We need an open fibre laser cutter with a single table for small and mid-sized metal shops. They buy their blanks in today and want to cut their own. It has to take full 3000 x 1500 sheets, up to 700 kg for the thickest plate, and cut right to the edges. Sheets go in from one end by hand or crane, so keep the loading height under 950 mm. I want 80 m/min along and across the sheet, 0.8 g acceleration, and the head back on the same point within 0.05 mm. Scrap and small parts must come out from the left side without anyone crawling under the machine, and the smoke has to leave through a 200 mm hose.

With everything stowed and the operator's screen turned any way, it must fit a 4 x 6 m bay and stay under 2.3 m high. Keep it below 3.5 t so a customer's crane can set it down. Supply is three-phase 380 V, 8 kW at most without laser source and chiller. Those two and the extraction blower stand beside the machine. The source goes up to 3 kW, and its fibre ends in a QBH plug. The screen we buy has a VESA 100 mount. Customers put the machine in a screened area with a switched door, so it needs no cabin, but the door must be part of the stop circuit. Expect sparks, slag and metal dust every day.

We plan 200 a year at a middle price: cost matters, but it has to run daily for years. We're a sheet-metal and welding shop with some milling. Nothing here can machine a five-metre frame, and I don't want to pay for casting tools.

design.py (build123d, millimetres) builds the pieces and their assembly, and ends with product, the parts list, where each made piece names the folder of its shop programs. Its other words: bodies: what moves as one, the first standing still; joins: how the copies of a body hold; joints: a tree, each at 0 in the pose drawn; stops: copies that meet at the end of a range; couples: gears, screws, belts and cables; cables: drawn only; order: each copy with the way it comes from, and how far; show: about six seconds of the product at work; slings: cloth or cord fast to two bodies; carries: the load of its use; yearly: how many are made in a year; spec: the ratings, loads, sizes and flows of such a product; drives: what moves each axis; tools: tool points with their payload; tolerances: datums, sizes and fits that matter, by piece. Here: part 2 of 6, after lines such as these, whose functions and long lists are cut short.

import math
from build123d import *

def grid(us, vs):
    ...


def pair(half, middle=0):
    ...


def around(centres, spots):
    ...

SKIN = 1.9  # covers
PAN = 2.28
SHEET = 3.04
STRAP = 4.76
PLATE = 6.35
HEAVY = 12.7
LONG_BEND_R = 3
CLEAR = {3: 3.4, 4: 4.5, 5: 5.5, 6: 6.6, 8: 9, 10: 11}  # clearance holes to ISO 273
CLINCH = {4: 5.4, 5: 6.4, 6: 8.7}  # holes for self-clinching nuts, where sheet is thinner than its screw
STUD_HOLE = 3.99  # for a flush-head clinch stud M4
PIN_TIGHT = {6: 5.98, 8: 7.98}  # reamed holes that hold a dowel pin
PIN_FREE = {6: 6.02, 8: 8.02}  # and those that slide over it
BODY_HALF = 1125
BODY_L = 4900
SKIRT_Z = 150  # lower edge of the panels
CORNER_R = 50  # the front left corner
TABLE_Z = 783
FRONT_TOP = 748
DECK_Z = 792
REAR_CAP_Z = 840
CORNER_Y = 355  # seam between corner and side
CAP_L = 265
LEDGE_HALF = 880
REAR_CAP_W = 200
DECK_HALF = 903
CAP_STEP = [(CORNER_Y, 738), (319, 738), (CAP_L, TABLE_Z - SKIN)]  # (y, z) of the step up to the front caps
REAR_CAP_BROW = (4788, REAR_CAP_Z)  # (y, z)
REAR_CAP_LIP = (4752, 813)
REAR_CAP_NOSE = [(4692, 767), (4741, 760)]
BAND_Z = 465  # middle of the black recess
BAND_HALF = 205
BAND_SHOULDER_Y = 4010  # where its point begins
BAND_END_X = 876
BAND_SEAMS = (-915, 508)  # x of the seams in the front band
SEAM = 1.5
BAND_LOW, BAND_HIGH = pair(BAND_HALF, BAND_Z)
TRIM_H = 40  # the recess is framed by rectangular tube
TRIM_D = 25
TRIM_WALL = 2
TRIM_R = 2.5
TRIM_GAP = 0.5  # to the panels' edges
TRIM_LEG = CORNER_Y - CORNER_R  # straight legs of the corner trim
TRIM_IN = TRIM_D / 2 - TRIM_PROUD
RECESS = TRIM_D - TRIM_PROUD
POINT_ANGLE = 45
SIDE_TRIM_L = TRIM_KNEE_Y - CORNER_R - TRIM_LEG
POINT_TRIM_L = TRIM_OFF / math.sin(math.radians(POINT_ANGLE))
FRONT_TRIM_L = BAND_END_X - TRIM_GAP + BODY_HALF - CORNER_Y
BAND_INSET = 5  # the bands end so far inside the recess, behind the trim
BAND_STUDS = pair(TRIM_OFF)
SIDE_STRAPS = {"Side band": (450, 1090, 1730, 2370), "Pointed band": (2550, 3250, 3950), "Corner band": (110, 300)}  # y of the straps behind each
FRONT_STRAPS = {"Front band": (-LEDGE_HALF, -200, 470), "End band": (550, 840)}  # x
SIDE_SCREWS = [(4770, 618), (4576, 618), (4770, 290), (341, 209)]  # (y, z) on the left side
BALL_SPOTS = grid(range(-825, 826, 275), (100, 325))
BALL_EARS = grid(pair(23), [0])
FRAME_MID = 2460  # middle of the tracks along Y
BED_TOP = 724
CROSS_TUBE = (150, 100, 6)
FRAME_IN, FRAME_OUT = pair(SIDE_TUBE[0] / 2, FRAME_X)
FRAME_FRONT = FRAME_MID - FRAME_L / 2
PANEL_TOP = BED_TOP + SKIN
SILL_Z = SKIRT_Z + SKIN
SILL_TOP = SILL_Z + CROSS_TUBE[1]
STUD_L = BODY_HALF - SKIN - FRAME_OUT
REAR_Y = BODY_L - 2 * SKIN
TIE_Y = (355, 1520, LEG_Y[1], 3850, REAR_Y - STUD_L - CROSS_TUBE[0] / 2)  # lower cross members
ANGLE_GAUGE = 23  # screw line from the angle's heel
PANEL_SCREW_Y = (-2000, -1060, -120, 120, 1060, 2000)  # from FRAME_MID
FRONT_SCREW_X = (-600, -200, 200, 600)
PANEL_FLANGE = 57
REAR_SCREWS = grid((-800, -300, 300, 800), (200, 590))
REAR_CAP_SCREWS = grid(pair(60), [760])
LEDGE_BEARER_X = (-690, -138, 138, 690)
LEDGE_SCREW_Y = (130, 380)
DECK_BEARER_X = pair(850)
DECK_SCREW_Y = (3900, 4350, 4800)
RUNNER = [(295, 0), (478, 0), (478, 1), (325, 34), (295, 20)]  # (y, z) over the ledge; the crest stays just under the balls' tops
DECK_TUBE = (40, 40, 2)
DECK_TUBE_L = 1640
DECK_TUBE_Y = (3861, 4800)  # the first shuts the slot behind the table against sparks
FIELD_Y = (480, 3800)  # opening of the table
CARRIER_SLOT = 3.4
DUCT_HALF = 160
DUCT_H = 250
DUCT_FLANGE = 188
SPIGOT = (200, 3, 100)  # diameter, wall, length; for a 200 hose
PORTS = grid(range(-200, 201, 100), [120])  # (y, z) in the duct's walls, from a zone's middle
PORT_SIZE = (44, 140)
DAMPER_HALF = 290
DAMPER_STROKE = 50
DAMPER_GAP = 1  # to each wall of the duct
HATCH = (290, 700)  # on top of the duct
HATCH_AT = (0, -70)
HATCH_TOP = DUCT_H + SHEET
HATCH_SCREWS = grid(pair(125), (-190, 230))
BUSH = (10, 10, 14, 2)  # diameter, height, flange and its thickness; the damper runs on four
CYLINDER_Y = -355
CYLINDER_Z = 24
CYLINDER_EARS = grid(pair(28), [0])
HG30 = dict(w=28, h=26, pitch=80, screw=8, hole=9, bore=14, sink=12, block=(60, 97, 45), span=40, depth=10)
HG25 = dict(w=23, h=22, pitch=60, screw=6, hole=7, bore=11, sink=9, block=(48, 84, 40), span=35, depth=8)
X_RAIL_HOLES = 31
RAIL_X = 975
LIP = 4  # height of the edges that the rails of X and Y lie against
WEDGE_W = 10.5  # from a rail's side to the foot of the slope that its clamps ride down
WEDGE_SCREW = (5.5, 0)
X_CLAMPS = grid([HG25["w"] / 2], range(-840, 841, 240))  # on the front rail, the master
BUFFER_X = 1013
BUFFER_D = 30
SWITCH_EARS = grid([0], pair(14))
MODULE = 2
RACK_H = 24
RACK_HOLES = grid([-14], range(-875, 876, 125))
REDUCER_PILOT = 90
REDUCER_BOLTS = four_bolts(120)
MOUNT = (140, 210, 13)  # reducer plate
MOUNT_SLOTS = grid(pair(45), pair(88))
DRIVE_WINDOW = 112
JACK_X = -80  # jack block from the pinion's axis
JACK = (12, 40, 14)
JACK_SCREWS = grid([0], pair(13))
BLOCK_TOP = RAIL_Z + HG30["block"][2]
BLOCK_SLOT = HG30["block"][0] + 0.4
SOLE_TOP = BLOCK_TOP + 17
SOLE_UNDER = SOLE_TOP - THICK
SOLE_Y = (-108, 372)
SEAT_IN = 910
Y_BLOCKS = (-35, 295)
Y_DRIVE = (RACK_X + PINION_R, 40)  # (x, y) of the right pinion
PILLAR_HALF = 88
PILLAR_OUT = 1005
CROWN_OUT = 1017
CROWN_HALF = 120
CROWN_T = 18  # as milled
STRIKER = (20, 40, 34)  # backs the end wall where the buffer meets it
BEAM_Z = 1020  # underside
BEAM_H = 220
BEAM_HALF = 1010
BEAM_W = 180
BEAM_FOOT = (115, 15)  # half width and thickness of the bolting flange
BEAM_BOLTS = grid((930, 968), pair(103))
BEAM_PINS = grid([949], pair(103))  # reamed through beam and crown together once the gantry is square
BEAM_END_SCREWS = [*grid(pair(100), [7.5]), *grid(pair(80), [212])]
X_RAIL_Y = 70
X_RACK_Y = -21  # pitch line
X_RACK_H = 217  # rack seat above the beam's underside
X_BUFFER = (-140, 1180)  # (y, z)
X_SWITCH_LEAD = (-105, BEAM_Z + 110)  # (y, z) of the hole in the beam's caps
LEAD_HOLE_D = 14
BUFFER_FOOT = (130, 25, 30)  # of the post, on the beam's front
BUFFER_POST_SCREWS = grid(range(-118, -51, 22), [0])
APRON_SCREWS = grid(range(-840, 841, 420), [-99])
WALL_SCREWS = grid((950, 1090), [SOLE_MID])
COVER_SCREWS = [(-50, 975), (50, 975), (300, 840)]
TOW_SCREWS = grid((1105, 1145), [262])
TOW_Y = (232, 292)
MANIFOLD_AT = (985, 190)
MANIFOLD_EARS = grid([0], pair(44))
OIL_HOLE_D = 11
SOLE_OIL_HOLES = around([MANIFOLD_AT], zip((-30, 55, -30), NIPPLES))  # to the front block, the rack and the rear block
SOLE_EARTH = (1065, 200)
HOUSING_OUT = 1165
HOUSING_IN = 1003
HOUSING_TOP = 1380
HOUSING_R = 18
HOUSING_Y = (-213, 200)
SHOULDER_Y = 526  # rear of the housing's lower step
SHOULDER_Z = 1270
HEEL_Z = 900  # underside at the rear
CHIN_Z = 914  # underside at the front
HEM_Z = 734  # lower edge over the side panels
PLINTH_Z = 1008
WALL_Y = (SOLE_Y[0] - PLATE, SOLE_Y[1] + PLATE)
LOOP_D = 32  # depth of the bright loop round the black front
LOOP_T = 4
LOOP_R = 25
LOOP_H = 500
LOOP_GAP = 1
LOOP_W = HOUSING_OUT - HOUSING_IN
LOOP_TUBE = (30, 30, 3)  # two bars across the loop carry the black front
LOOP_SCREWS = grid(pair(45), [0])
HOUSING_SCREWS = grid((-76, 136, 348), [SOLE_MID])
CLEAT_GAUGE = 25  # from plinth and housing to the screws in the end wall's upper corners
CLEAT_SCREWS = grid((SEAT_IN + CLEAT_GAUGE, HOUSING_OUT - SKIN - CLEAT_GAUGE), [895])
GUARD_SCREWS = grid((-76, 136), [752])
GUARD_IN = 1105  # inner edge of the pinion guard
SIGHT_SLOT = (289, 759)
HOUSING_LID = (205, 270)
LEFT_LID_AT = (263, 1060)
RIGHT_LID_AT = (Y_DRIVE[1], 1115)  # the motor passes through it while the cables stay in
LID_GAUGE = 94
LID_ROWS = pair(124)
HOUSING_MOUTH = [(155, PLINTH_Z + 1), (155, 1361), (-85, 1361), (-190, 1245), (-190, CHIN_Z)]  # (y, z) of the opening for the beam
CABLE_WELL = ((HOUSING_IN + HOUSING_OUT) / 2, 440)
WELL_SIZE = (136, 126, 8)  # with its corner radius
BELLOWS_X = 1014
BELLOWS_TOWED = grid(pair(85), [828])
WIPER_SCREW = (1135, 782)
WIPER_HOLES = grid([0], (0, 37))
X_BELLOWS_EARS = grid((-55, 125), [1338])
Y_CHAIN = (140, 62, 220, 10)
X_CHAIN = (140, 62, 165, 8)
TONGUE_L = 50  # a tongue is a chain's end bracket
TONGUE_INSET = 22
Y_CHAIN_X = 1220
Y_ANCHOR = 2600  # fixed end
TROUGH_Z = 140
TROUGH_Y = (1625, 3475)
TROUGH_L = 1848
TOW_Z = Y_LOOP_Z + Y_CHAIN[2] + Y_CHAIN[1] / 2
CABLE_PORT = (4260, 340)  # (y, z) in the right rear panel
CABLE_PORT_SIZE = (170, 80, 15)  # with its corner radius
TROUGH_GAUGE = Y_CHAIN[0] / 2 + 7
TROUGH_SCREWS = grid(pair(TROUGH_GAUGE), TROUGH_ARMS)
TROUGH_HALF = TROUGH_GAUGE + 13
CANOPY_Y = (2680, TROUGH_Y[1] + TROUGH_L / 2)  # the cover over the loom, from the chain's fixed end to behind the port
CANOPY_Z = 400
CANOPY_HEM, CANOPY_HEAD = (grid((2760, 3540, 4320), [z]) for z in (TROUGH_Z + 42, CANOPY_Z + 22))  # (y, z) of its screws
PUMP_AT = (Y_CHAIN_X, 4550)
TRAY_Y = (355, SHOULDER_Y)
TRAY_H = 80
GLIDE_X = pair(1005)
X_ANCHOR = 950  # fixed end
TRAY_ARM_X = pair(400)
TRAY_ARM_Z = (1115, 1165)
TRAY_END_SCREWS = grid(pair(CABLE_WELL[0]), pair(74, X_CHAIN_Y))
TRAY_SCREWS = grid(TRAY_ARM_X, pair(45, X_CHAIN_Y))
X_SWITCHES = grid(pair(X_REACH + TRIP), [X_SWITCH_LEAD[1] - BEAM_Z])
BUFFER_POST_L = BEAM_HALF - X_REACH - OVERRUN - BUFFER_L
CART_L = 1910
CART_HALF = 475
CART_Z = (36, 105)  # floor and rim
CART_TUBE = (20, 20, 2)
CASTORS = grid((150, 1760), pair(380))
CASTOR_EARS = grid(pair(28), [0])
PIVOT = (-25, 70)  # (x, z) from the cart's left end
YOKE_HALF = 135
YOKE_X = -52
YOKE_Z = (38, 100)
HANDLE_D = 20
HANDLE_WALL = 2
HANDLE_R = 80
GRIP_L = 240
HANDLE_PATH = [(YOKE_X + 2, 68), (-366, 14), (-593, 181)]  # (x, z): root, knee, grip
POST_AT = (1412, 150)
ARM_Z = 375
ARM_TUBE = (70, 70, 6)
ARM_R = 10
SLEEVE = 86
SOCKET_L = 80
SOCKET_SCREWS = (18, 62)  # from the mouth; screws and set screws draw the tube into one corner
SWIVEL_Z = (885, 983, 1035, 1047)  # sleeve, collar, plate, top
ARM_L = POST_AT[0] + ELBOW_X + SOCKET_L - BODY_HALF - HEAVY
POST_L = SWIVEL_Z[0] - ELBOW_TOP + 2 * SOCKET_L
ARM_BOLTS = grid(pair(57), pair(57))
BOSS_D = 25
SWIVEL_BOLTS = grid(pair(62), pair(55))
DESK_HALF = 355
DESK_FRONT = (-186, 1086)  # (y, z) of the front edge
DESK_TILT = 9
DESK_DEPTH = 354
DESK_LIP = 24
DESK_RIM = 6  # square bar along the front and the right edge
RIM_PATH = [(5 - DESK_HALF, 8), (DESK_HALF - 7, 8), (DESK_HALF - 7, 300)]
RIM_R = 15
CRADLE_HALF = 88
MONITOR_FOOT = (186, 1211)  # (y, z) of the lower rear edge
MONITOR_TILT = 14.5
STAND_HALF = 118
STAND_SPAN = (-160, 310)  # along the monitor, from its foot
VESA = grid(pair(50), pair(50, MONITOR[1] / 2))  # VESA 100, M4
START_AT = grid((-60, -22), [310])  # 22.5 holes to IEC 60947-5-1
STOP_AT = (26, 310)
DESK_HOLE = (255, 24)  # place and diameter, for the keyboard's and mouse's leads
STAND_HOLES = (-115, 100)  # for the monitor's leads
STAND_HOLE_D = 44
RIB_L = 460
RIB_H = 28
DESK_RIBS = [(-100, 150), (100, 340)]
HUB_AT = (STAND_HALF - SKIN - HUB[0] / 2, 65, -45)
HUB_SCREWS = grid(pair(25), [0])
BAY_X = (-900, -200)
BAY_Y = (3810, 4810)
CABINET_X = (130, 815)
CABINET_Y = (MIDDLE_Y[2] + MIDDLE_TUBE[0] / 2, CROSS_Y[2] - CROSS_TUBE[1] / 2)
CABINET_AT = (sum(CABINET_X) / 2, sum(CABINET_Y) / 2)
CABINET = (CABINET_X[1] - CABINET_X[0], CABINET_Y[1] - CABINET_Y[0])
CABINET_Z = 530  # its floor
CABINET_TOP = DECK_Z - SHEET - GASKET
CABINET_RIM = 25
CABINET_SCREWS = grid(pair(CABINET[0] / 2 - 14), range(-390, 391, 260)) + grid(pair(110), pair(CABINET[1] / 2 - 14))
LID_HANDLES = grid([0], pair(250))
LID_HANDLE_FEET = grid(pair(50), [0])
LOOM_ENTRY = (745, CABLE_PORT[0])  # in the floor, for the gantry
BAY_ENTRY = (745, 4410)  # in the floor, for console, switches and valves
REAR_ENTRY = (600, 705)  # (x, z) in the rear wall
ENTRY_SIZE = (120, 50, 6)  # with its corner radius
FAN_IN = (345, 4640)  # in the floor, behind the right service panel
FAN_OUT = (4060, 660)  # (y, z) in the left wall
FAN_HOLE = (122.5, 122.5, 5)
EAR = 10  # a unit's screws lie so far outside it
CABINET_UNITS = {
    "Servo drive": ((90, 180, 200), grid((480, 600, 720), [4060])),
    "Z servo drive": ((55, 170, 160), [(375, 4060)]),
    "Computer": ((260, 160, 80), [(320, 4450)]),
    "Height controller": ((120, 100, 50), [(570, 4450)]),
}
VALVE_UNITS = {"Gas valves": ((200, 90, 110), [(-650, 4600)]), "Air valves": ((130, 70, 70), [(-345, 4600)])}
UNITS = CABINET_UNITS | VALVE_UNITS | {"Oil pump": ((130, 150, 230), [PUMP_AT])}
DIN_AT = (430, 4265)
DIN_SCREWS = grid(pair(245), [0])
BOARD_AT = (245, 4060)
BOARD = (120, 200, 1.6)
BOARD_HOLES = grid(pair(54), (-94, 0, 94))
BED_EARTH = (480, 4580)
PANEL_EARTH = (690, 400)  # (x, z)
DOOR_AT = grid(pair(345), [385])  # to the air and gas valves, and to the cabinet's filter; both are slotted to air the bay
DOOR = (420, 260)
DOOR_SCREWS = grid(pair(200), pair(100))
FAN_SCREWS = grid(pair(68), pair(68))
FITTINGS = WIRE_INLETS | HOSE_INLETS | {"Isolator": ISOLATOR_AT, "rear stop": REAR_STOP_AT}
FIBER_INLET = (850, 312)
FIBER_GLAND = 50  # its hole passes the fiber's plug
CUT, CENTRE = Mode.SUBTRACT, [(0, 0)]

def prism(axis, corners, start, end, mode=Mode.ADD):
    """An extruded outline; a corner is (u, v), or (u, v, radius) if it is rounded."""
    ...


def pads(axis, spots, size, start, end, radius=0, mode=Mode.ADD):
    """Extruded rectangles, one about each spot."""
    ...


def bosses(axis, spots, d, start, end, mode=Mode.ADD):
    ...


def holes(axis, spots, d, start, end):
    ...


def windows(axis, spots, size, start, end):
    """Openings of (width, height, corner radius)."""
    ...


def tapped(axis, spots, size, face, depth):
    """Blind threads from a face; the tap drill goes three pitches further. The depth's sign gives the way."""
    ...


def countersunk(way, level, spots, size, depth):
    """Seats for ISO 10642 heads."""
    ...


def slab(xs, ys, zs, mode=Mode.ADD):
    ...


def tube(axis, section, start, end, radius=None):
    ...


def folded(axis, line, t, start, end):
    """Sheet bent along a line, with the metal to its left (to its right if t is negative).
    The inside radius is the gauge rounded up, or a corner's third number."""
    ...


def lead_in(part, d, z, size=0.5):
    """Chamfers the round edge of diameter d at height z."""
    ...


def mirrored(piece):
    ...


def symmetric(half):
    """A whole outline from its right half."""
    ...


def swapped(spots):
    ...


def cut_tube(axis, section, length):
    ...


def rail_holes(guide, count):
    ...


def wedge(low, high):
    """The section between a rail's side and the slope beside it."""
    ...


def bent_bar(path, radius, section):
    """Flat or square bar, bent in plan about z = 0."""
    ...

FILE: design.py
def duct_end(bore):
    with BuildPart() as part:
        pads("y", CENTRE, (2 * DUCT_HALF, DUCT_H), 0, SHEET, 5)
        if bore:
            holes("y", CENTRE, bore, 0, SHEET)
    return part.part


def make_duct_cap():
    return duct_end(0)


def make_duct_outlet():
    return duct_end(SPIGOT[0] - 2 * SPIGOT[1])


def make_spigot():
    d, wall, length = SPIGOT
    with BuildPart() as part:
        bosses("y", CENTRE, d, 0, length)
        holes("y", CENTRE, d - 2 * wall, 0, length)
    return part.part


def duct_floor(span):
    with BuildPart() as part:
        pads("z", CENTRE, (2 * DUCT_FLANGE, span - CROSS_TUBE[0] - 2), -SHEET, 0, 3)
    return part.part


def make_duct_floor():
    return duct_floor(TIE_Y[4] - TIE_Y[3])


def make_zone_floor():
    return duct_floor(TIE_Y[1] - TIE_Y[0])


def make_duct_hatch():
    with BuildPart() as part:
        pads("z", [HATCH_AT], HATCH, -SHEET, 0, 8)
        holes("z", HATCH_SCREWS, CLEAR[6], -SHEET, 0)
        holes("z", around([(0, CYLINDER_Y)], CYLINDER_EARS), CLINCH[5], -SHEET, 0)
    return part.part


def make_damper():
    """A saddle outside the duct, from the hatch's top. Its cheeks hang free, so that dust drops out behind them."""
    half, under = DUCT_HALF + DAMPER_GAP, BUSH[3]
    with BuildPart() as part:
        folded("y", symmetric([(half, 35 - HATCH_TOP), (half, under)]), -SKIN, 10 - DAMPER_HALF, DAMPER_HALF - 40)
        folded("x", [(-DAMPER_HALF, 40), (-DAMPER_HALF, under), (20 - DAMPER_HALF, under)], SKIN, *pair(40))
        pads("x", around([(0, -HATCH_TOP)], PORTS), PORT_SIZE, *pair(half + SKIN), 8, CUT)
        windows("z", around([(0, -DAMPER_STROKE / 2)], HATCH_SCREWS), (BUSH[0] + 0.5, BUSH[0] + DAMPER_STROKE + 4, 4), under, under + SKIN)
        holes("y", [(0, CYLINDER_Z)], CLEAR[6], -DAMPER_HALF, SKIN - DAMPER_HALF)
    return part.part


def unit_ears(*names):
    return [at for size, spots in map(UNITS.get, names) for at in around(spots, grid([0], pair(size[1] / 2 + EAR)))]


def make_electrics_floor():
    """The cabinet's floor and end walls."""
    (front, rear), floor, top = CABINET_Y, (-SHEET, 0), CABINET_TOP - STRAP - CABINET_Z
    long, wide, radius = ENTRY_SIZE
    with BuildPart() as part:
        folded("x", [(front, top), (front, -SHEET), (rear, -SHEET), (rear, top)], SHEET, CABINET_X[0] + SHEET, CABINET_X[1] - SHEET)
        holes("z", unit_ears(*CABINET_UNITS) + around([DIN_AT], DIN_SCREWS) + [BED_EARTH], CLINCH[5], *floor)
        holes("z", around([BOARD_AT], BOARD_HOLES), 3, *floor)
        windows("z", [LOOM_ENTRY, BAY_ENTRY], (wide, long, radius), *floor)
        windows("y", around([(0, -CABINET_Z)], [REAR_ENTRY]), ENTRY_SIZE, rear - SHEET, rear)
        windows("z", [FAN_IN], FAN_HOLE, *floor)
        holes("z", around([FAN_IN], FAN_SCREWS), CLINCH[4], *floor)
    return part.part


def cabinet_side(fan):
    with BuildPart() as part:
        slab((0, SHEET), CABINET_Y, (CABINET_Z - SHEET, CABINET_TOP - STRAP))
        if fan:
            windows("x", [FAN_OUT], FAN_HOLE, 0, SHEET)
            holes("x", around([FAN_OUT], FAN_SCREWS), CLINCH[4], 0, SHEET)
    return part.part


def make_left_cabinet_side():
    return cabinet_side(True)


def make_right_cabinet_side():
    return cabinet_side(False)


def cabinet_frame(t, hole):
    with BuildPart() as part:
        pads("z", CENTRE, CABINET, 0, t, 2)
        windows("z", CENTRE, (*(size - 2 * CABINET_RIM for size in CABINET), 8), 0, t)
        holes("z", CABINET_SCREWS, hole, 0, t)
    return part.part


def make_cabinet_rim():
    return cabinet_frame(STRAP, 5)


def make_cabinet_lid():
    """Lies flush in the deck."""
    with BuildPart() as part:
        pads("z", CENTRE, CABINET, -SHEET, 0, 4)
        holes("z", CABINET_SCREWS + around(LID_HANDLES, LID_HANDLE_FEET), CLEAR[5], -SHEET, 0)
    return part.part


def make_valve_floor():
    with BuildPart() as part:
        slab(BAY_X, BAY_Y, (-SHEET, 0))
        holes("z", unit_ears(*VALVE_UNITS), CLINCH[5], -SHEET, 0)
    return part.part


def make_terminal_board():
    with BuildPart() as part:
        pads("z", CENTRE, BOARD[:2], 0, BOARD[2])
        holes("z", BOARD_HOLES, 3.2, 0, BOARD[2])
    return part.part


# ---------------------------------------------------------------- bed skin

def side_sheet(start, end, low=None, high=None):
    """A side panel with its face on x = 0, flanged at top and bottom unless an edge's height is given."""
    top = [(0, high)] if high else [(PANEL_FLANGE, PANEL_TOP), (0, PANEL_TOP, LONG_BEND_R)]
    bottom = [(0, low)] if low else [(0, SKIRT_Z, LONG_BEND_R), (PANEL_FLANGE, SKIRT_Z)]
    folded("y", top + bottom, SKIN, start - FRAME_MID, end - FRAME_MID)
    stations = [y for y in PANEL_SCREW_Y if start < y + FRAME_MID < end]
    holes("z", grid([BODY_HALF - FRAME_OUT - ANGLE_GAUGE], stations), CLEAR[6], SKIRT_Z, PANEL_TOP)


def band_point(start, inset):
    """The recess from start to its point, along the side."""
    shoulder, half = BAND_SHOULDER_Y - FRAME_MID, BAND_HALF - inset
    tip = shoulder + half / math.tan(math.radians(POINT_ANGLE))
    return [(start, BAND_Z - half), (shoulder, BAND_Z - half), (tip, BAND_Z), (shoulder, BAND_Z + half), (start, BAND_Z + half)]


def make_left_rear_panel():  # the side is longer than a sheet and has a welded seam at its middle
    with BuildPart() as part:
        side_sheet(FRAME_MID, BODY_L)
        prism("x", band_point(0, 0), 0, SKIN, CUT)
        holes("x", around([(-FRAME_MID, 0)], SIDE_SCREWS[:3]), CLEAR[5], 0, SKIN)
    return part.part


def make_upper_strip():
    with BuildPart() as part:
        side_sheet(CORNER_Y, FRAME_MID, low=BAND_HIGH)
    return part.part


def make_lower_strip():
    with BuildPart() as part:
        side_sheet(CORNER_Y, FRAME_MID, high=BAND_LOW)
    return part.part


def make_right_front_panel():
    with BuildPart() as part:
        side_sheet(CORNER_Y + SEAM, FRAME_MID - SEAM)
    return mirrored(part.part)


def make_right_rear_panel():
    with BuildPart() as part:
        side_sheet(FRAME_MID, BODY_L)
        windows("x", around([(-FRAME_MID, 0)], [CABLE_PORT]), CABLE_PORT_SIZE, 0, SKIN)
        holes("x", around([(-FRAME_MID, 0)], CANOPY_HEAD), CLINCH[5], 0, SKIN)
    return mirrored(part.part)


def corner_sheet(inset, end_x, low, high):
    """Sheet round the front left corner, about the corner's centre."""
    radius = CORNER_R - inset
    line = [(-radius, CORNER_Y - CORNER_R), (-radius, -radius, radius - SKIN), (end_x + BODY_HALF - CORNER_R, -radius)]
    folded("z", line, SKIN, low, high)


def cap_step(shift, xs):
    prism("x", around([(shift, 0)], CAP_STEP + [(CORNER_Y, TABLE_Z - SKIN)]), *xs, CUT)


def make_upper_corner():
    with BuildPart() as part:
        corner_sheet(0, -LEDGE_HALF, BAND_HIGH, TABLE_Z - SKIN)
        cap_step(-CORNER_R, (-CORNER_R, 0))
    return part.part


def make_lower_corner():
    with BuildPart() as part:
        corner_sheet(0, -LEDGE_HALF, SKIRT_Z, BAND_LOW)
        holes("x", around([(-CORNER_R, 0)], SIDE_SCREWS[3:]), CLEAR[5], -CORNER_R, 0)
    return part.part


def make_corner_band():
    with BuildPart() as part:
        corner_sheet(RECESS, BAND_SEAMS[0], *pair(BAND_HALF - BAND_INSET))
        holes("x", grid([y - CORNER_R for y in SIDE_STRAPS["Corner band"]], BAND_STUDS), STUD_HOLE, -CORNER_R, 0)
    return part.part


def front_cap(radius):
    wide = BODY_HALF - LEDGE_HALF
    with BuildPart() as part:
        prism("z", [(0, 0, radius), (wide, 0), (wide, CAP_L), (0, CAP_L)], -SKIN, 0)
    return part.part


def make_left_cap():
    return front_cap(CORNER_R)


def make_right_cap():
    return mirrored(front_cap(2 + SKIN))


def make_front_panel():
    with BuildPart() as part:
        folded("x", [(PANEL_FLANGE, FRONT_TOP), (0, FRONT_TOP), (0, SKIRT_Z), (PANEL_FLANGE, SKIRT_Z)], SKIN, 0.5 - LEDGE_HALF, LEDGE_HALF - 3)
        slab((LEDGE_HALF - 3, LEDGE_HALF), (0, SKIN), (SKIRT_Z + 6, FRONT_TOP - 6))
        folded("z", [(LEDGE_HALF, 0), (BODY_HALF, 0), (BODY_HALF, CORNER_Y)], SKIN, SKIRT_Z, TABLE_Z - SKIN)
        cap_step(0, (BODY_HALF - SKIN, BODY_HALF))
        slab((-LEDGE_HALF, BAND_END_X), (0, SKIN), (BAND_LOW, BAND_HIGH), CUT)
        holes("z", grid(FRONT_SCREW_X, [FRAME_FRONT - ANGLE_GAUGE]), CLEAR[6], SKIRT_Z, FRONT_TOP)
        holes("x", around([(POST_AT[1], ARM_Z)], ARM_BOLTS), 13, BODY_HALF - SKIN, BODY_HALF)
        holes("x", [(POST_AT[1], ARM_Z)], 60, BODY_HALF - SKIN, BODY_HALF)
    return part.part


def flat_band(start, end, straps):
    with BuildPart() as part:
        slab((0, abs(end - start)), (0, SKIN), pair(BAND_HALF - BAND_INSET))
        holes("y", grid([abs(at - start) for at in straps], BAND_STUDS), STUD_HOLE, 0, SKIN)
    return part.part


def make_side_band():
    return flat_band(FRAME_MID, CORNER_Y, SIDE_STRAPS["Side band"])


def make_front_band():
    return flat_band(BAND_SEAMS[0] + SEAM, BAND_SEAMS[1] - SEAM, FRONT_STRAPS["Front band"])


def make_end_band():
    return flat_band(BAND_SEAMS[1], BAND_END_X - TRIM_GAP, FRONT_STRAPS["End band"])


def make_pointed_band():
    with BuildPart() as part:
        prism("x", band_point(0, BAND_INSET), 0, SKIN)
        holes("x", around([(-FRAME_MID, BAND_Z)], grid(SIDE_STRAPS["Pointed band"], BAND_STUDS)), STUD_HOLE, 0, SKIN)
    return part.part


def make_band_strap():
    """Bridges the recess behind the panels. Bands and trim are coated by themselves and fitted to it."""
    upper = [(SKIN, BAND_HALF + 35), (SKIN, BAND_HALF + 5), (RECESS + SKIN, BAND_HALF + 5)]
    with BuildPart() as part:
        folded("x", upper + [(y, -z) for y, z in upper[::-1]], SKIN, *pair(20))
        holes("y", grid([0], BAND_STUDS), CLEAR[5], RECESS, RECESS + 2 * SKIN)
    return part.part


def make_reveal():
    with BuildPart() as part:
        slab((0, SKIN), (SKIN, RECESS + 2 * SKIN), pair(BAND_HALF))
    return part.part


def trim(length, start_angle=0, end_angle=0):
    """A length of the tube that frames the recess; mitred ends leave the upper side the longer."""
    start, end = (TRIM_H * math.tan(math.radians(angle)) for angle in (start_angle, end_angle))
    with BuildPart() as part:
        tube("x", (TRIM_D, TRIM_H, TRIM_WALL), -TRIM_H, length + TRIM_H, TRIM_R)
        prism("y", [(start, -TRIM_H), (length - end, -TRIM_H), (length + end, TRIM_H), (-start, TRIM_H)], *pair(TRIM_D), Mode.INTERSECT)
    return part.part


def make_side_trim():
    return trim(SIDE_TRIM_L, 0, POINT_ANGLE / 2)


def make_point_trim():
    return trim(POINT_TRIM_L, POINT_ANGLE / 2, 90 - POINT_ANGLE)


def make_front_trim():
    return trim(FRONT_TRIM_L)


def make_corner_trim():
    radius = CORNER_R - TRIM_IN
    with BuildPart() as part:
        with BuildLine():
            FilletPolyline((-radius, TRIM_LEG), (-radius, -radius), (TRIM_LEG, -radius), radius=radius)
        with BuildSketch(Plane.XZ.offset(-TRIM_LEG)):
            with Locations((-radius, 0)):
                RectangleRounded(TRIM_D, TRIM_H, TRIM_R)
                RectangleRounded(TRIM_D - 2 * TRIM_WALL, TRIM_H - 2 * TRIM_WALL, TRIM_R - TRIM_WALL, mode=CUT)
        sweep()
    return part.part


def make_rear_panel():
    with BuildPart() as part:
        slab(pair(BODY_HALF - 3), (0, SKIN), (SKIRT_Z + 5, BED_TOP - 3))
        slab(pair(FRAME_OUT), (0, SKIN), (BED_TOP - 3, PANEL_TOP + 3))
        slab(pair(BODY_HALF - 3), (0, SKIN), (PANEL_TOP + 3, DECK_Z))
        holes("y", REAR_SCREWS, CLEAR[6], 0, SKIN)
        holes("y", around(grid(pair(BODY_HALF - REAR_CAP_W / 2), [0]), REAR_CAP_SCREWS) + around(DOOR_AT, DOOR_SCREWS), CLINCH[4], 0, SKIN)
        holes("y", [PANEL_EARTH], CLINCH[5], 0, SKIN)
        holes("y", [(0, SILL_TOP + DUCT_H / 2)], SPIGOT[0] + 6, 0, SKIN)
        holes("y", FITTINGS.values(), 22.5, 0, SKIN)
        holes("y", [FIBER_INLET], FIBER_GLAND + 0.5, 0, SKIN)
        windows("y", DOOR_AT, (DOOR[0] - 40, DOOR[1] - 30, 10), 0, SKIN)
    return part.part


def make_service_panel():
    with BuildPart() as part:
        pads("z", CENTRE, DOOR, 0, SKIN, 8)
        windows("z", grid((-110, 0, 110), range(-72, 73, 18)), (90, 7, 3), 0, SKIN)
        holes("z", DOOR_SCREWS, CLEAR[4], 0, SKIN)
    return part.part


def make_rear_cap():
    with BuildPart() as part:
        line = [(BODY_L, PANEL_TOP), (BODY_L, REAR_CAP_Z), REAR_CAP_BROW, REAR_CAP_LIP]
        folded("x", around([(-BODY_L, 0)], line), SKIN, *pair(REAR_CAP_W / 2 - SKIN))
        holes("y", REAR_CAP_SCREWS, CLEAR[4], -SKIN, 0)
    return part.part


def cap_cheek(edge):
    with BuildPart() as part:
        prism("x", around([(-BODY_L, 0)], [(BODY_L, REAR_CAP_Z), REAR_CAP_BROW, *edge]), *pair(SKIN / 2))
    return part.part


def make_outer_cap_cheek():
    return cap_cheek([*REAR_CAP_NOSE, (REAR_CAP_NOSE[1][0], PANEL_TOP), (BODY_L, PANEL_TOP)])


def make_inner_cap_cheek():
    return cap_cheek([REAR_CAP_LIP, (REAR_CAP_LIP[0], DECK_Z + 1), (BODY_L, DECK_Z + 1)])


def make_ledge():
    with BuildPart() as part:
        folded("x", [(FIELD_Y[0] - 1, 0), (0, 0), (0, FRONT_TOP - TABLE_Z + 0.5)], STRAP, *pair(LEDGE_HALF - 1))
        holes("z", around(BALL_SPOTS, BALL_EARS), 4, -STRAP, 0)
        countersunk("+z", 0, grid(LEDGE_BEARER_X, LEDGE_SCREW_Y), 5, STRAP)
    return part.part


def make_ledge_runner():
    """Lets a plate's tail down behind the balls."""
    with BuildPart() as part:
        prism("x", RUNNER, *pair(PLATE / 2))
    return part.part


def make_deck():
    with BuildPart() as part:
        folded("y", symmetric([(DECK_HALF, -40), (DECK_HALF, 0)]), SHEET, 0, REAR_Y - 1 - FIELD_Y[1])
        holes("z", around([(0, -FIELD_Y[1])], grid(DECK_BEARER_X, DECK_SCREW_Y)), CLEAR[6], -SHEET, 0)
        windows("z", around([(0, -FIELD_Y[1])], [CABINET_AT]), (CABINET[0] + 4, CABINET[1] + 4, 5), -SHEET, 0)
    return part.part


def make_deck_stiffener():
    return cut_tube("x", DECK_TUBE, DECK_TUBE_L)


def make_deck_rib():
    return cut_tube("y", DECK_TUBE, DECK_TUBE_Y[1] - DECK_TUBE_Y[0] - DECK_TUBE[0])


def make_trough_arm():
    """Stands on edge under the sill, and bears a person's step."""
    root, knee, tip = FRAME_IN + 16, FRAME_OUT - 16, Y_CHAIN_X + TROUGH_HALF - 2
    with BuildPart() as part:
        prism("y", [(root, SILL_Z), (knee, SILL_Z), (knee + 12, TROUGH_Z), (tip, TROUGH_Z), (tip, TROUGH_Z - 25, 5), (knee, TROUGH_Z - 45), (root, TROUGH_Z - 15)], *pair(HEAVY / 2))
        tapped("z", grid(pair(TROUGH_GAUGE, Y_CHAIN_X), [0]), 5, TROUGH_Z, -10)
    return part.part


def tongue_screws(chain):
    return pair(chain[0] / 2 - TONGUE_INSET)


def make_trough():
    with BuildPart() as part:
        folded("y", symmetric([(TROUGH_HALF, 60), (TROUGH_HALF, 0)]), -PAN, *pair(TROUGH_L / 2))
        holes("x", around([(-TROUGH_Y[1], -TROUGH_Z)], CANOPY_HEM), CLINCH[5], 0, TROUGH_HALF)
        holes("z", TROUGH_SCREWS, CLEAR[6], 0, PAN)
        holes("z", grid(tongue_screws(Y_CHAIN), [Y_ANCHOR + TONGUE_L / 2 - TROUGH_Y[1]]), CLINCH[5], 0, PAN)
    return part.part


def make_trough_cover():
    out = Y_CHAIN_X + TROUGH_HALF
    with BuildPart() as part:
        folded("y", [(BODY_HALF, CANOPY_Z + 35), (BODY_HALF, CANOPY_Z), (out, CANOPY_Z), (out, TROUGH_Z + 25)], PAN, *CANOPY_Y)
        holes("x", CANOPY_HEM + CANOPY_HEAD, CLEAR[6], BODY_HALF, out + PAN)
    return part.part


def make_pump_tray():
    with BuildPart() as part:
        folded("y", symmetric([(TROUGH_HALF, 25), (TROUGH_HALF, 0)]), -PAN, *pair(105))
        holes("z", grid(pair(TROUGH_GAUGE), [0]), CLEAR[6], 0, PAN)
        holes("z", around([(-PUMP_AT[0], -PUMP_AT[1])], unit_ears("Oil pump")), CLINCH[5], 0, PAN)
    return part.part


# ---------------------------------------------------------------- carts

def make_cart_pan():
    floor, rim = CART_Z
    with BuildPart() as part:
        folded("x", symmetric([(CART_HALF, rim), (CART_HALF, floor)]), -PAN, 7, CART_L - 7)
        folded("y", [(0, rim), (0, floor), (CART_L, floor), (CART_L, rim)], PAN, *pair(CART_HALF - 7))
        holes("z", around(CASTORS, CASTOR_EARS), CLINCH[5], floor, floor + PAN)
    return part.part


def make_cart_runner():
    return cut_tube("x", CART_TUBE, CART_L - 2 * CART_TUBE[0])


def make_cart_end():
    return cut_tube("y", CART_TUBE, 2 * CART_HALF)


def make_cart_lug():
    half = YOKE_HALF - STRAP - 1
    with BuildPart() as part:
        folded("z", [(-40, -half), (0, -half), (0, half), (-40, half)], STRAP, *pair(14, PIVOT[1]))
        pads("y", [(PIVOT[0] + 26, PIVOT[1])], (80, 28), *pair(half), 12, Mode.INTERSECT)
        holes("y", [PIVOT], 8.4, *pair(half))
    return part.part


def make_yoke():
    """The heel of each ear bears on the pan and keeps the handle off the floor."""
    low, high = YOKE_Z
    with BuildPart() as part:
        folded("z", [(0, YOKE_HALF), (YOKE_X, YOKE_HALF), (YOKE_X, -YOKE_HALF), (0, -YOKE_HALF)], STRAP, low, high)
        prism("y", [(0, low + 12), (-7, low + 20), (-7, 88, 16), (-33, 88), (-39, high), (0, high)], *pair(YOKE_HALF), CUT)
        holes("y", [PIVOT], 8.4, *pair(YOKE_HALF))
        holes("x", [(0, HANDLE_PATH[0][1])], HANDLE_D + 1, YOKE_X, YOKE_X + STRAP)
    return part.part


def make_handle():
    start, knee, _ = points = [Vector(x, 0, z) for x, z in HANDLE_PATH]
    with BuildPart() as part:
        with BuildLine():
            FilletPolyline(*points, radius=HANDLE_R)
        with BuildSketch(Plane(start, z_dir=knee - start)):
            Circle(HANDLE_D / 2)
            Circle(HANDLE_D / 2 - HANDLE_WALL, mode=CUT)
        sweep()
    return part.part


def make_grip():
    with BuildPart() as part:
        bosses("y", CENTRE, HANDLE_D, *pair(GRIP_L / 2))
        holes("y", CENTRE, HANDLE_D - 2 * HANDLE_WALL, *pair(GRIP_L / 2))
    return part.part


# ---------------------------------------------------------------- console

DESK_PLANE = Plane(Pos(0, *DESK_FRONT) * Rot(X=DESK_TILT))
STAND_PLANE = Plane(Pos(0, *MONITOR_FOOT) * Rot(X=90 - MONITOR_TILT))


def side_view(plane, along, off=0):
    at = plane.from_local_coords((0, along, off))
    return at.Y, at.Z


def make_console_pad():
    with BuildPart() as part:
        pads("x", [(0, 15)], (160, 360), 0, HEAVY, 8)
    return part.part


def make_console_boss():
    with BuildPart() as part:
        bosses("z", CENTRE, BOSS_D, HEAVY - STUD_L, 0)
        tapped("z", CENTRE, 10, 0, -20)
    return part.part


def make_arm_flange():
    with BuildPart() as part:
        pads("x", CENTRE, (150, 150), 0, HEAVY, 12)
        holes("x", ARM_BOLTS, CLEAR[10], 0, HEAVY)
        holes("x", CENTRE, 60, 0, HEAVY)
    return part.part


def make_console_arm():
    with BuildPart() as part:
        tube("x", ARM_TUBE, 0, ARM_L, ARM_R)
        holes("y", [(ARM_L - SOCKET_L + at, 0) for at in SOCKET_SCREWS], 6, 0, SLEEVE)
    return part.part


def make_console_post():
    with BuildPart() as part:
        tube("z", ARM_TUBE, 0, POST_L, ARM_R)
        holes("y", [(0, z) for at in SOCKET_SCREWS for z in (SOCKET_L - at, POST_L - SOCKET_L + at)], 6, 0, SLEEVE)
    return part.part


def make_cradle():
    """A channel on the swivel; its walls carry the desk and the monitor stand."""
    floor, lean = SWIVEL_Z[3], math.tan(math.radians(MONITOR_TILT))
    stand_y = lambda z: MONITOR_FOOT[0] + (z - MONITOR_FOOT[1]) * lean
    with BuildPart() as part:
        folded("y", symmetric([(CRADLE_HALF, floor + 110), (CRADLE_HALF, floor)]), -SHEET, -75, 180)
        prism("x", [side_view(DESK_PLANE, at, off) for at, off in ((0, -SKIN), (400, -SKIN), (400, 99), (0, 99))], *pair(CRADLE_HALF), CUT)
        back = [(130, floor), (130, floor + 12), (stand_y(floor + 12), floor + 12), (stand_y(floor + 110), floor + 110), (200, floor + 110), (200, floor)]
        prism("x", back, *pair(CRADLE_HALF), CUT)
        pads(DESK_PLANE, [(0, along) for _, along in DESK_RIBS], (2 * CRADLE_HALF, CARRIER_SLOT), -SKIN - RIB_H, 0, mode=CUT)
        holes("z", SWIVEL_BOLTS, CLINCH[6], floor, floor + SHEET)
        holes("z", CENTRE, 56, floor, floor + SHEET)
    return part.part

def make_desk():
    y, z = DESK_FRONT
    with BuildPart() as part:
        folded("x", [side_view(DESK_PLANE, DESK_DEPTH), (y, z), (y, z - DESK_LIP), (y + 14, z - DESK_LIP)], SKIN, *pair(DESK_HALF))
        prism(DESK_PLANE, [(-DESK_HALF, 228), (-180, DESK_DEPTH), (-DESK_HALF, DESK_DEPTH)], -SKIN, 0, CUT)
        holes(DESK_PLANE, [*START_AT, STOP_AT], 22.5, -SKIN, 0)
        holes(DESK_PLANE, [(0, DESK_HOLE[0])], DESK_HOLE[1], -SKIN, 0)
    return part.part


def make_desk_rim():
    """Keeps keyboard and mouse on the sloping desk."""
    return bent_bar(RIM_PATH, RIM_R, (DESK_RIM, DESK_RIM))


def make_console_rib():  # under the desk and behind the stand
    with BuildPart() as part:
        prism("y", symmetric([(RIB_L / 2, 0), (RIB_L / 2, -6, 3), (40, -RIB_H)]), *pair(SHEET / 2))
    return part.part


def make_monitor_stand():
    with BuildPart() as part:
        folded("y", symmetric([(STAND_HALF, -80), (STAND_HALF, 0)]), SKIN, *STAND_SPAN)
        holes("z", VESA, CLEAR[4], -SKIN, 0)
        holes("z", grid([0], STAND_HOLES), STAND_HOLE_D, -SKIN, 0)
        holes("x", around([HUB_AT[1:]], HUB_SCREWS), CLEAR[4], 0, STAND_HALF)
    return part.part


# ---------------------------------------------------------------- end seats and beam

def block_holes(guide):
    return grid(pair(guide["span"] / 2), pair(guide["span"] / 2))


def sole(towing):
    under = SOLE_UNDER
    with BuildPart() as part:
        slab((SEAT_IN, HOUSING_OUT - SKIN), SOLE_Y, (under, SOLE_TOP))
        slab(pair(BLOCK_SLOT / 2, RAIL_X), SOLE_Y, (under, BLOCK_TOP), CUT)
        pads("z", [Y_DRIVE], (DRIVE_WINDOW, DRIVE_WINDOW), under, SOLE_TOP, 10, CUT)
        holes("z", around(grid([RAIL_X], Y_BLOCKS), block_holes(HG30)), CLEAR[8], under, SOLE_TOP)
        holes("z", around([Y_DRIVE], MOUNT_SLOTS), 8, under, SOLE_TOP)
        holes("z", SOLE_OIL_HOLES, OIL_HOLE_D, under, SOLE_TOP)
        if towing:
            holes("z", TOW_SCREWS, 8, under, SOLE_TOP)
            tapped("z", [SOLE_EARTH], 5, SOLE_TOP, -10)
        tapped("z", around([(Y_DRIVE[0] + JACK_X, Y_DRIVE[1])], JACK_SCREWS) + around([MANIFOLD_AT], MANIFOLD_EARS), 5, SOLE_TOP, -10)
        tapped("y", WALL_SCREWS, 5, SOLE_Y[0], 12)
        tapped("y", WALL_SCREWS, 5, SOLE_Y[1], -12)
        tapped("x", HOUSING_SCREWS, 5, HOUSING_OUT - SKIN, -11)
    return part.part


def make_right_sole():
    return sole(True)


def make_left_sole():
    return mirrored(sole(False))


def make_striker():
    with BuildPart() as part:
        pads("z", CENTRE, STRIKER[:2], -STRIKER[2], 0)
    return part.part


def pinion_guard(sighted):
    """Hangs under the sole's edge and reaches over the side panel, 8 above it. The housing's hem is screwed to it."""
    face = HOUSING_OUT - SKIN
    with BuildPart() as part:
        folded("y", [(GUARD_IN, HEM_Z), (face, HEM_Z), (face, SOLE_UNDER)], SHEET, SOLE_Y[0] + 1, SOLE_Y[1] - 1)
        holes("x", GUARD_SCREWS, CLINCH[5], face - SHEET, face)
        if sighted:
            windows("x", [SIGHT_SLOT], (90, 8, 3), face - SHEET, face)
    return part.part


def make_right_pinion_guard():
    return pinion_guard(False)


def make_left_pinion_guard():
    return mirrored(pinion_guard(True))


def make_seat_web():
    top = BEAM_Z - CROWN_T
    with BuildPart() as part:
        prism("x", [(-PILLAR_HALF, SOLE_TOP), (340, SOLE_TOP), (340, SOLE_TOP + 45), (PILLAR_HALF, top), (-PILLAR_HALF, top)], *pair(HEAVY / 2))
        pads("x", [(Y_DRIVE[1], SOLE_TOP)], (40, 60), *pair(HEAVY / 2), 10, CUT)  # the key reaches the jack screw here
        holes("x", COVER_SCREWS, 5, *pair(HEAVY / 2))
    return part.part


def make_seat_rib():
    with BuildPart() as part:
        pads("z", CENTRE, (PILLAR_OUT - SEAT_IN - HEAVY, HEAVY), 0, BEAM_Z - CROWN_T - SOLE_TOP)
    return part.part


def make_seat_crown():
    with BuildPart() as part:
        slab((SEAT_IN - RAIL_X, CROWN_OUT - RAIL_X), pair(CROWN_HALF), (-CROWN_T, 0))
        pads("z", [(20, 0)], (104, 134), -CROWN_T, 0, 10, CUT)  # the driver reaches the block screws here
        holes("z", around([(-RAIL_X, 0)], BEAM_BOLTS), 10, -CROWN_T, 0)
        holes("z", around([(-RAIL_X, 0)], BEAM_PINS), PIN_TIGHT[8], -CROWN_T, 0)
    return part.part


def make_right_end_wall():
    """Closes the end seat, carries the bellows, and meets the buffer with its tongue."""
    tunnel = [(925, HEM_Z), (925, 773), (BUFFER_X - 13, 773), (BUFFER_X - 13, 750), (BUFFER_X + 13, 750), (BUFFER_X + 13, 773), (1062, 773), (1062, HEM_Z)]
    out = HOUSING_OUT - SKIN - 0.5
    with BuildPart() as part:
        prism("y", [(SEAT_IN - SKIN, CHIN_Z - 1), (SEAT_IN - SKIN, HEM_Z), *tunnel, (out, HEM_Z), (out, CHIN_Z - 1)], -PLATE, 0)
        countersunk("-y", -PLATE, WALL_SCREWS, 5, PLATE)
        holes("y", around([(BELLOWS_X, 0)], BELLOWS_TOWED) + around([WIPER_SCREW], WIPER_HOLES), 5, -PLATE, 0)
        holes("y", CLEAT_SCREWS, CLEAR[4], -PLATE, 0)
    return part.part


def make_left_end_wall():
    return mirrored(make_right_end_wall())


def make_wall_cleat():
    with BuildPart() as part:
        slab((-CLEAT_GAUGE, 10), pair(STRAP / 2), pair(10))
        holes("y", CENTRE, 4, *pair(STRAP / 2))
    return part.part


def make_reducer_plate():
    with BuildPart() as part:
        pads("z", CENTRE, MOUNT[:2], -MOUNT[2], 0, 8)
        holes("z", CENTRE, REDUCER_PILOT, -MOUNT[2], 0)
        lead_in(part, REDUCER_PILOT, 0)
        holes("z", REDUCER_BOLTS, CLEAR[8], -MOUNT[2], 0)
        with BuildSketch():
            with Locations(*MOUNT_SLOTS):
                SlotOverall(15, CLEAR[8])
        extrude(amount=-MOUNT[2], mode=CUT)
        tapped("x", [(0, -MOUNT[2] / 2)], 6, -MOUNT[0] / 2, 14)
    return part.part


def make_jack_block():
    with BuildPart() as part:
        pads("z", CENTRE, JACK[:2], 0, JACK[2])
        holes("z", JACK_SCREWS, CLEAR[5], 0, JACK[2])
        holes("x", [(0, MOUNT[2] / 2)], CLEAR[6], *pair(JACK[0] / 2))
    return part.part


def beam_section(stock=0):
    """The extrusion's outline, and its four voids between crossed ribs. Foot and rack seat carry the stock."""
    half, (foot, foot_t), rail, rack = BEAM_W / 2, BEAM_FOOT, BEAM_H + LIP, X_RACK_H + stock
    back = X_RACK_Y + MODULE - RACK_H
    outline = [(-foot, -stock), (foot, -stock), (foot, foot_t), (half, foot_t), (half, rail), (52, rail), (52, 202), (-22, 202), (-22, rack),
               (back, rack), (back, rail), (-half, rail), (-half, foot_t), (-foot, foot_t)]
    voids = [[(-76, 10), (76, 10), (0, 92)], [(82, 12), (82, 180), (4, 96)], [(-82, 180), (-82, 12), (-4, 96)],
             [(0, 100), (82, 188), (82, 202), (62, 202), (62, 192), (-30, 192), (-30, 202), (-82, 202), (-82, 188)]]
    return outline, voids


def beam_lanes():
    """The lanes milled for the front rail with its clamps, and for the rear rail."""
    near, far = pair(HG25["w"] / 2, X_RAIL_Y)
    return [(-far, WEDGE_W - near), (near - WEDGE_W, far)]


def make_beam():
    outline, voids = beam_section()
    half = BEAM_W / 2
    with BuildPart() as part:
        prism("x", outline, *pair(BEAM_HALF))
        for void in voids:
            prism("x", void, *pair(BEAM_HALF), CUT)
        for lane_y in beam_lanes():
            slab(pair(BEAM_HALF), lane_y, (BEAM_H, BEAM_H + LIP), CUT)
        prism("x", around([(HG25["w"] / 2 - X_RAIL_Y, BEAM_H)], wedge(0, LIP)), *pair(BEAM_HALF), CUT)
        tapped("z", around([(0, -X_RAIL_Y)], swapped(around(X_CLAMPS, [WEDGE_SCREW]))), 4, BEAM_H, -9)
        holes("z", around(grid([0], pair(X_RAIL_Y)), swapped(rail_holes(HG25, X_RAIL_HOLES))), 6, 198, BEAM_H)
        holes("z", around([(0, X_RACK_Y)], swapped(RACK_HOLES)), 6, 198, BEAM_H)
        holes("z", symmetric(BEAM_BOLTS), CLEAR[10], 0, BEAM_FOOT[1])
        holes("z", symmetric(BEAM_PINS), PIN_FREE[8], 0, BEAM_FOOT[1])
        holes("y", symmetric(around([(BEAM_HALF, X_BUFFER[1] - BEAM_Z)], BUFFER_POST_SCREWS)), 6, -half, 9 - half)
        holes("y", around([(0, -BEAM_Z)], grid(TRAY_ARM_X, TRAY_ARM_Z)), 6, half - 9, half)
        holes("y", around(X_SWITCHES, SWITCH_EARS), 4, -half, 9 - half)
        holes("z", APRON_SCREWS, 5, 0, BEAM_FOOT[1])
        for side in (-1, 1):
            tapped("x", BEAM_END_SCREWS, 5, side * BEAM_HALF, -side * 14)
    return part.part


def make_beam_cap():
    with BuildPart() as part:
        prism("x", [*grid((-183, -CROWN_HALF - 4), [PLINTH_Z + 3]), *grid((-CROWN_HALF - 4, 150), [BEAM_Z + 0.5]), (150, 1354, 8), (-82, 1354, 8), (-183, 1217)], *pair(PLATE / 2))
        holes("x", around([(0, BEAM_Z)], BEAM_END_SCREWS), CLEAR[5], *pair(PLATE / 2))
        holes("x", X_BELLOWS_EARS, 4, *pair(PLATE / 2))
        holes("x", [X_SWITCH_LEAD], LEAD_HOLE_D, *pair(PLATE / 2))
    return part.part


def make_buffer_post():
    """From the beam's end, on its front; the Z base passes over the foot."""
    (long, foot, high), axis = BUFFER_FOOT, X_BUFFER[0] + BEAM_W / 2
    reach = axis - BUFFER_D / 2 - 2
    with BuildPart() as part:
        prism("z", [(-long, 0), (-long, -foot), (-BUFFER_POST_L, -foot, 8), (-BUFFER_POST_L, reach), (-1, reach), (-1, 0)], *pair(high / 2))
        holes("y", BUFFER_POST_SCREWS, CLEAR[6], -foot, 0)
        tapped("x", [(axis, 0)], 6, -BUFFER_POST_L, 10)
    return part.part


def make_spark_apron():
    """Closes the gap between beam and bellows from below."""
    with BuildPart() as part:
        folded("x", [(-86, BEAM_Z), (-110, BEAM_Z), (-126, PLINTH_Z), (-188, PLINTH_Z)], SKIN, *pair(SEAT_IN - 4))
        holes("z", APRON_SCREWS, CLEAR[5], BEAM_Z - SKIN, BEAM_Z)
    return part.part


def make_tow_bracket():
    out, top = Y_CHAIN_X + Y_CHAIN[0] / 2 + 15, SOLE_TOP + STRAP
    with BuildPart() as part:
        folded("y", [(Y_CHAIN_X - 62, TOW_Z), (out, TOW_Z), (out, top), (TOW_SCREWS[0][0] - 15, top)], STRAP, *TOW_Y)
        holes("z", TOW_SCREWS, CLEAR[8], SOLE_TOP, top)
        holes("z", around([(Y_CHAIN_X, TOW_Y[0])], grid(tongue_screws(Y_CHAIN), [TONGUE_L / 2])), CLINCH[5], TOW_Z, TOW_Z + STRAP)
    return part.part


def make_tray_arm():
    back = BEAM_W / 2
    with BuildPart() as part:
        folded("x", [(back, TRAY_ARM_Z[0] - 15), (back, 1200), (TRAY_Y[0], SHOULDER_Z), (TRAY_Y[1] - 10, SHOULDER_Z)], -STRAP, *pair(30))
        holes("y", grid([0], TRAY_ARM_Z), CLEAR[6], back, back + STRAP)
        holes("z", [(0, y) for _, y in TRAY_SCREWS[:2]], CLEAR[4], SHOULDER_Z - STRAP, SHOULDER_Z)
    return part.part


def make_chain_tray():
    with BuildPart() as part:
        folded("x", [(TRAY_Y[0], TRAY_H), (TRAY_Y[0], 0, LONG_BEND_R), (TRAY_Y[1], 0, LONG_BEND_R), (TRAY_Y[1], TRAY_H)], SKIN, *pair(HOUSING_OUT))
        fillet(part.edges().filter_by(Axis.Y).group_by(Axis.Z)[-1], 20)
        windows("z", symmetric([CABLE_WELL]), WELL_SIZE, 0, SKIN)
        holes("z", TRAY_SCREWS, CLINCH[4], 0, SKIN)
        holes("z", TRAY_END_SCREWS, CLEAR[4], 0, SKIN)
    return part.part


def make_glide_channel():
    """A raised floor from wall to wall of the tray. The X chain lies on it; the left motor's cables run under it."""
    half = (TRAY_Y[1] - TRAY_Y[0]) / 2 - SKIN
    with BuildPart() as part:
        folded("x", symmetric([(half, 25), (half, -PAN)]), -PAN, *GLIDE_X)
        holes("z", grid([X_ANCHOR + TONGUE_L / 2], tongue_screws(X_CHAIN)), CLINCH[5], -PAN, 0)
    return part.part


# ---------------------------------------------------------------- gantry housings

def housing_side(towing):
    front, rear = HOUSING_Y
    face = (HOUSING_OUT - SKIN, HOUSING_OUT)
    outline = [(front, SHOULDER_Z), (front, CHIN_Z + 4), (WALL_Y[0], CHIN_Z + 14), (WALL_Y[0], HEM_Z), (WALL_Y[1], HEM_Z),
               (WALL_Y[1], HEEL_Z), (SHOULDER_Y, HEEL_Z), (SHOULDER_Y, SHOULDER_Z)]
    with BuildPart() as part:
        folded("y", [(HOUSING_OUT, SHOULDER_Z), (HOUSING_OUT, HOUSING_TOP, HOUSING_R), (HOUSING_IN, HOUSING_TOP)], SKIN, front, rear)
        prism("x", outline, *face)
        holes("x", HOUSING_SCREWS + GUARD_SCREWS, CLEAR[5], *face)
        windows("x", [RIGHT_LID_AT if towing else LEFT_LID_AT], (HOUSING_LID[0] + 2, HOUSING_LID[1] + 2, 6), *face)
        if towing:  # the way in for the tow bracket and the cables
            prism("x", [(225, HEM_Z), (300, HEM_Z), (300, 820), (370, 820, 8), (370, 965, 8), (225, 965, 8)], *face, CUT)
        else:
            windows("x", [SIGHT_SLOT], (102, 24, 8), *face)
    return part.part


def make_right_housing():
    return housing_side(True)


def make_left_housing():
    return mirrored(housing_side(False))


def make_housing_lid():
    with BuildPart() as part:
        pads("z", CENTRE, HOUSING_LID, -SKIN, 0, 5)
        holes("z", grid(pair(LID_GAUGE), LID_ROWS), CLEAR[4], -SKIN, 0)
    return part.part


def make_lid_strap():
    with BuildPart() as part:
        pads("z", [(LID_GAUGE + 5, 0)], (26, HOUSING_LID[1] + 16), -STRAP, 0, 3)
        holes("z", grid([LID_GAUGE], LID_ROWS), 4, -STRAP, 0)
    return part.part


def make_housing_frame():
    """The housing's inner wall, round the beam's end."""
    back = [(HOUSING_Y[1], SHOULDER_Z), (SHOULDER_Y, SHOULDER_Z), (SHOULDER_Y, HEEL_Z), (WALL_Y[1] + 1, HEEL_Z), (WALL_Y[1] + 1, PLINTH_Z + 1)]
    with BuildPart() as part:
        prism("x", [(HOUSING_Y[0], CHIN_Z), *grid(HOUSING_Y, [HOUSING_TOP - SKIN]), *back, *HOUSING_MOUTH], *pair(SKIN / 2))
    return part.part


def make_housing_back():
    line = [(WALL_Y[1] + 1, HEEL_Z), (SHOULDER_Y, HEEL_Z), (SHOULDER_Y, SHOULDER_Z), (HOUSING_Y[1] + SKIN, SHOULDER_Z), (HOUSING_Y[1] + SKIN, HOUSING_TOP - 12)]
    with BuildPart() as part:
        folded("x", line, SKIN, *pair(HOUSING_OUT - SKIN - CABLE_WELL[0]))
        windows("z", [(0, CABLE_WELL[1])], WELL_SIZE, SHOULDER_Z - SKIN, SHOULDER_Z)
        holes("z", [(0, y) for _, y in TRAY_END_SCREWS[:2]], CLINCH[4], SHOULDER_Z - SKIN, SHOULDER_Z)
    return part.part


def make_loop():
    with BuildPart() as part:
        tube("y", (LOOP_W, LOOP_H, LOOP_T), -LOOP_D, 0, LOOP_R)
        slab(pair(LOOP_GAP / 2), (-LOOP_D, 0), (-LOOP_H / 2, 0), CUT)
    return part.part


def make_loop_bar():
    with BuildPart() as part:
        tube("x", LOOP_TUBE, *pair(LOOP_W / 2 - LOOP_T))
        holes("y", LOOP_SCREWS, 4, 0, LOOP_TUBE[0])
    return part.part


def make_loop_strap():
    with BuildPart() as part:
        pads("y", CENTRE, (LOOP_W - 2 * SKIN, LOOP_TUBE[1]), 0, STRAP)
        holes("y", LOOP_SCREWS, CLEAR[4], 0, STRAP)
    return part.part
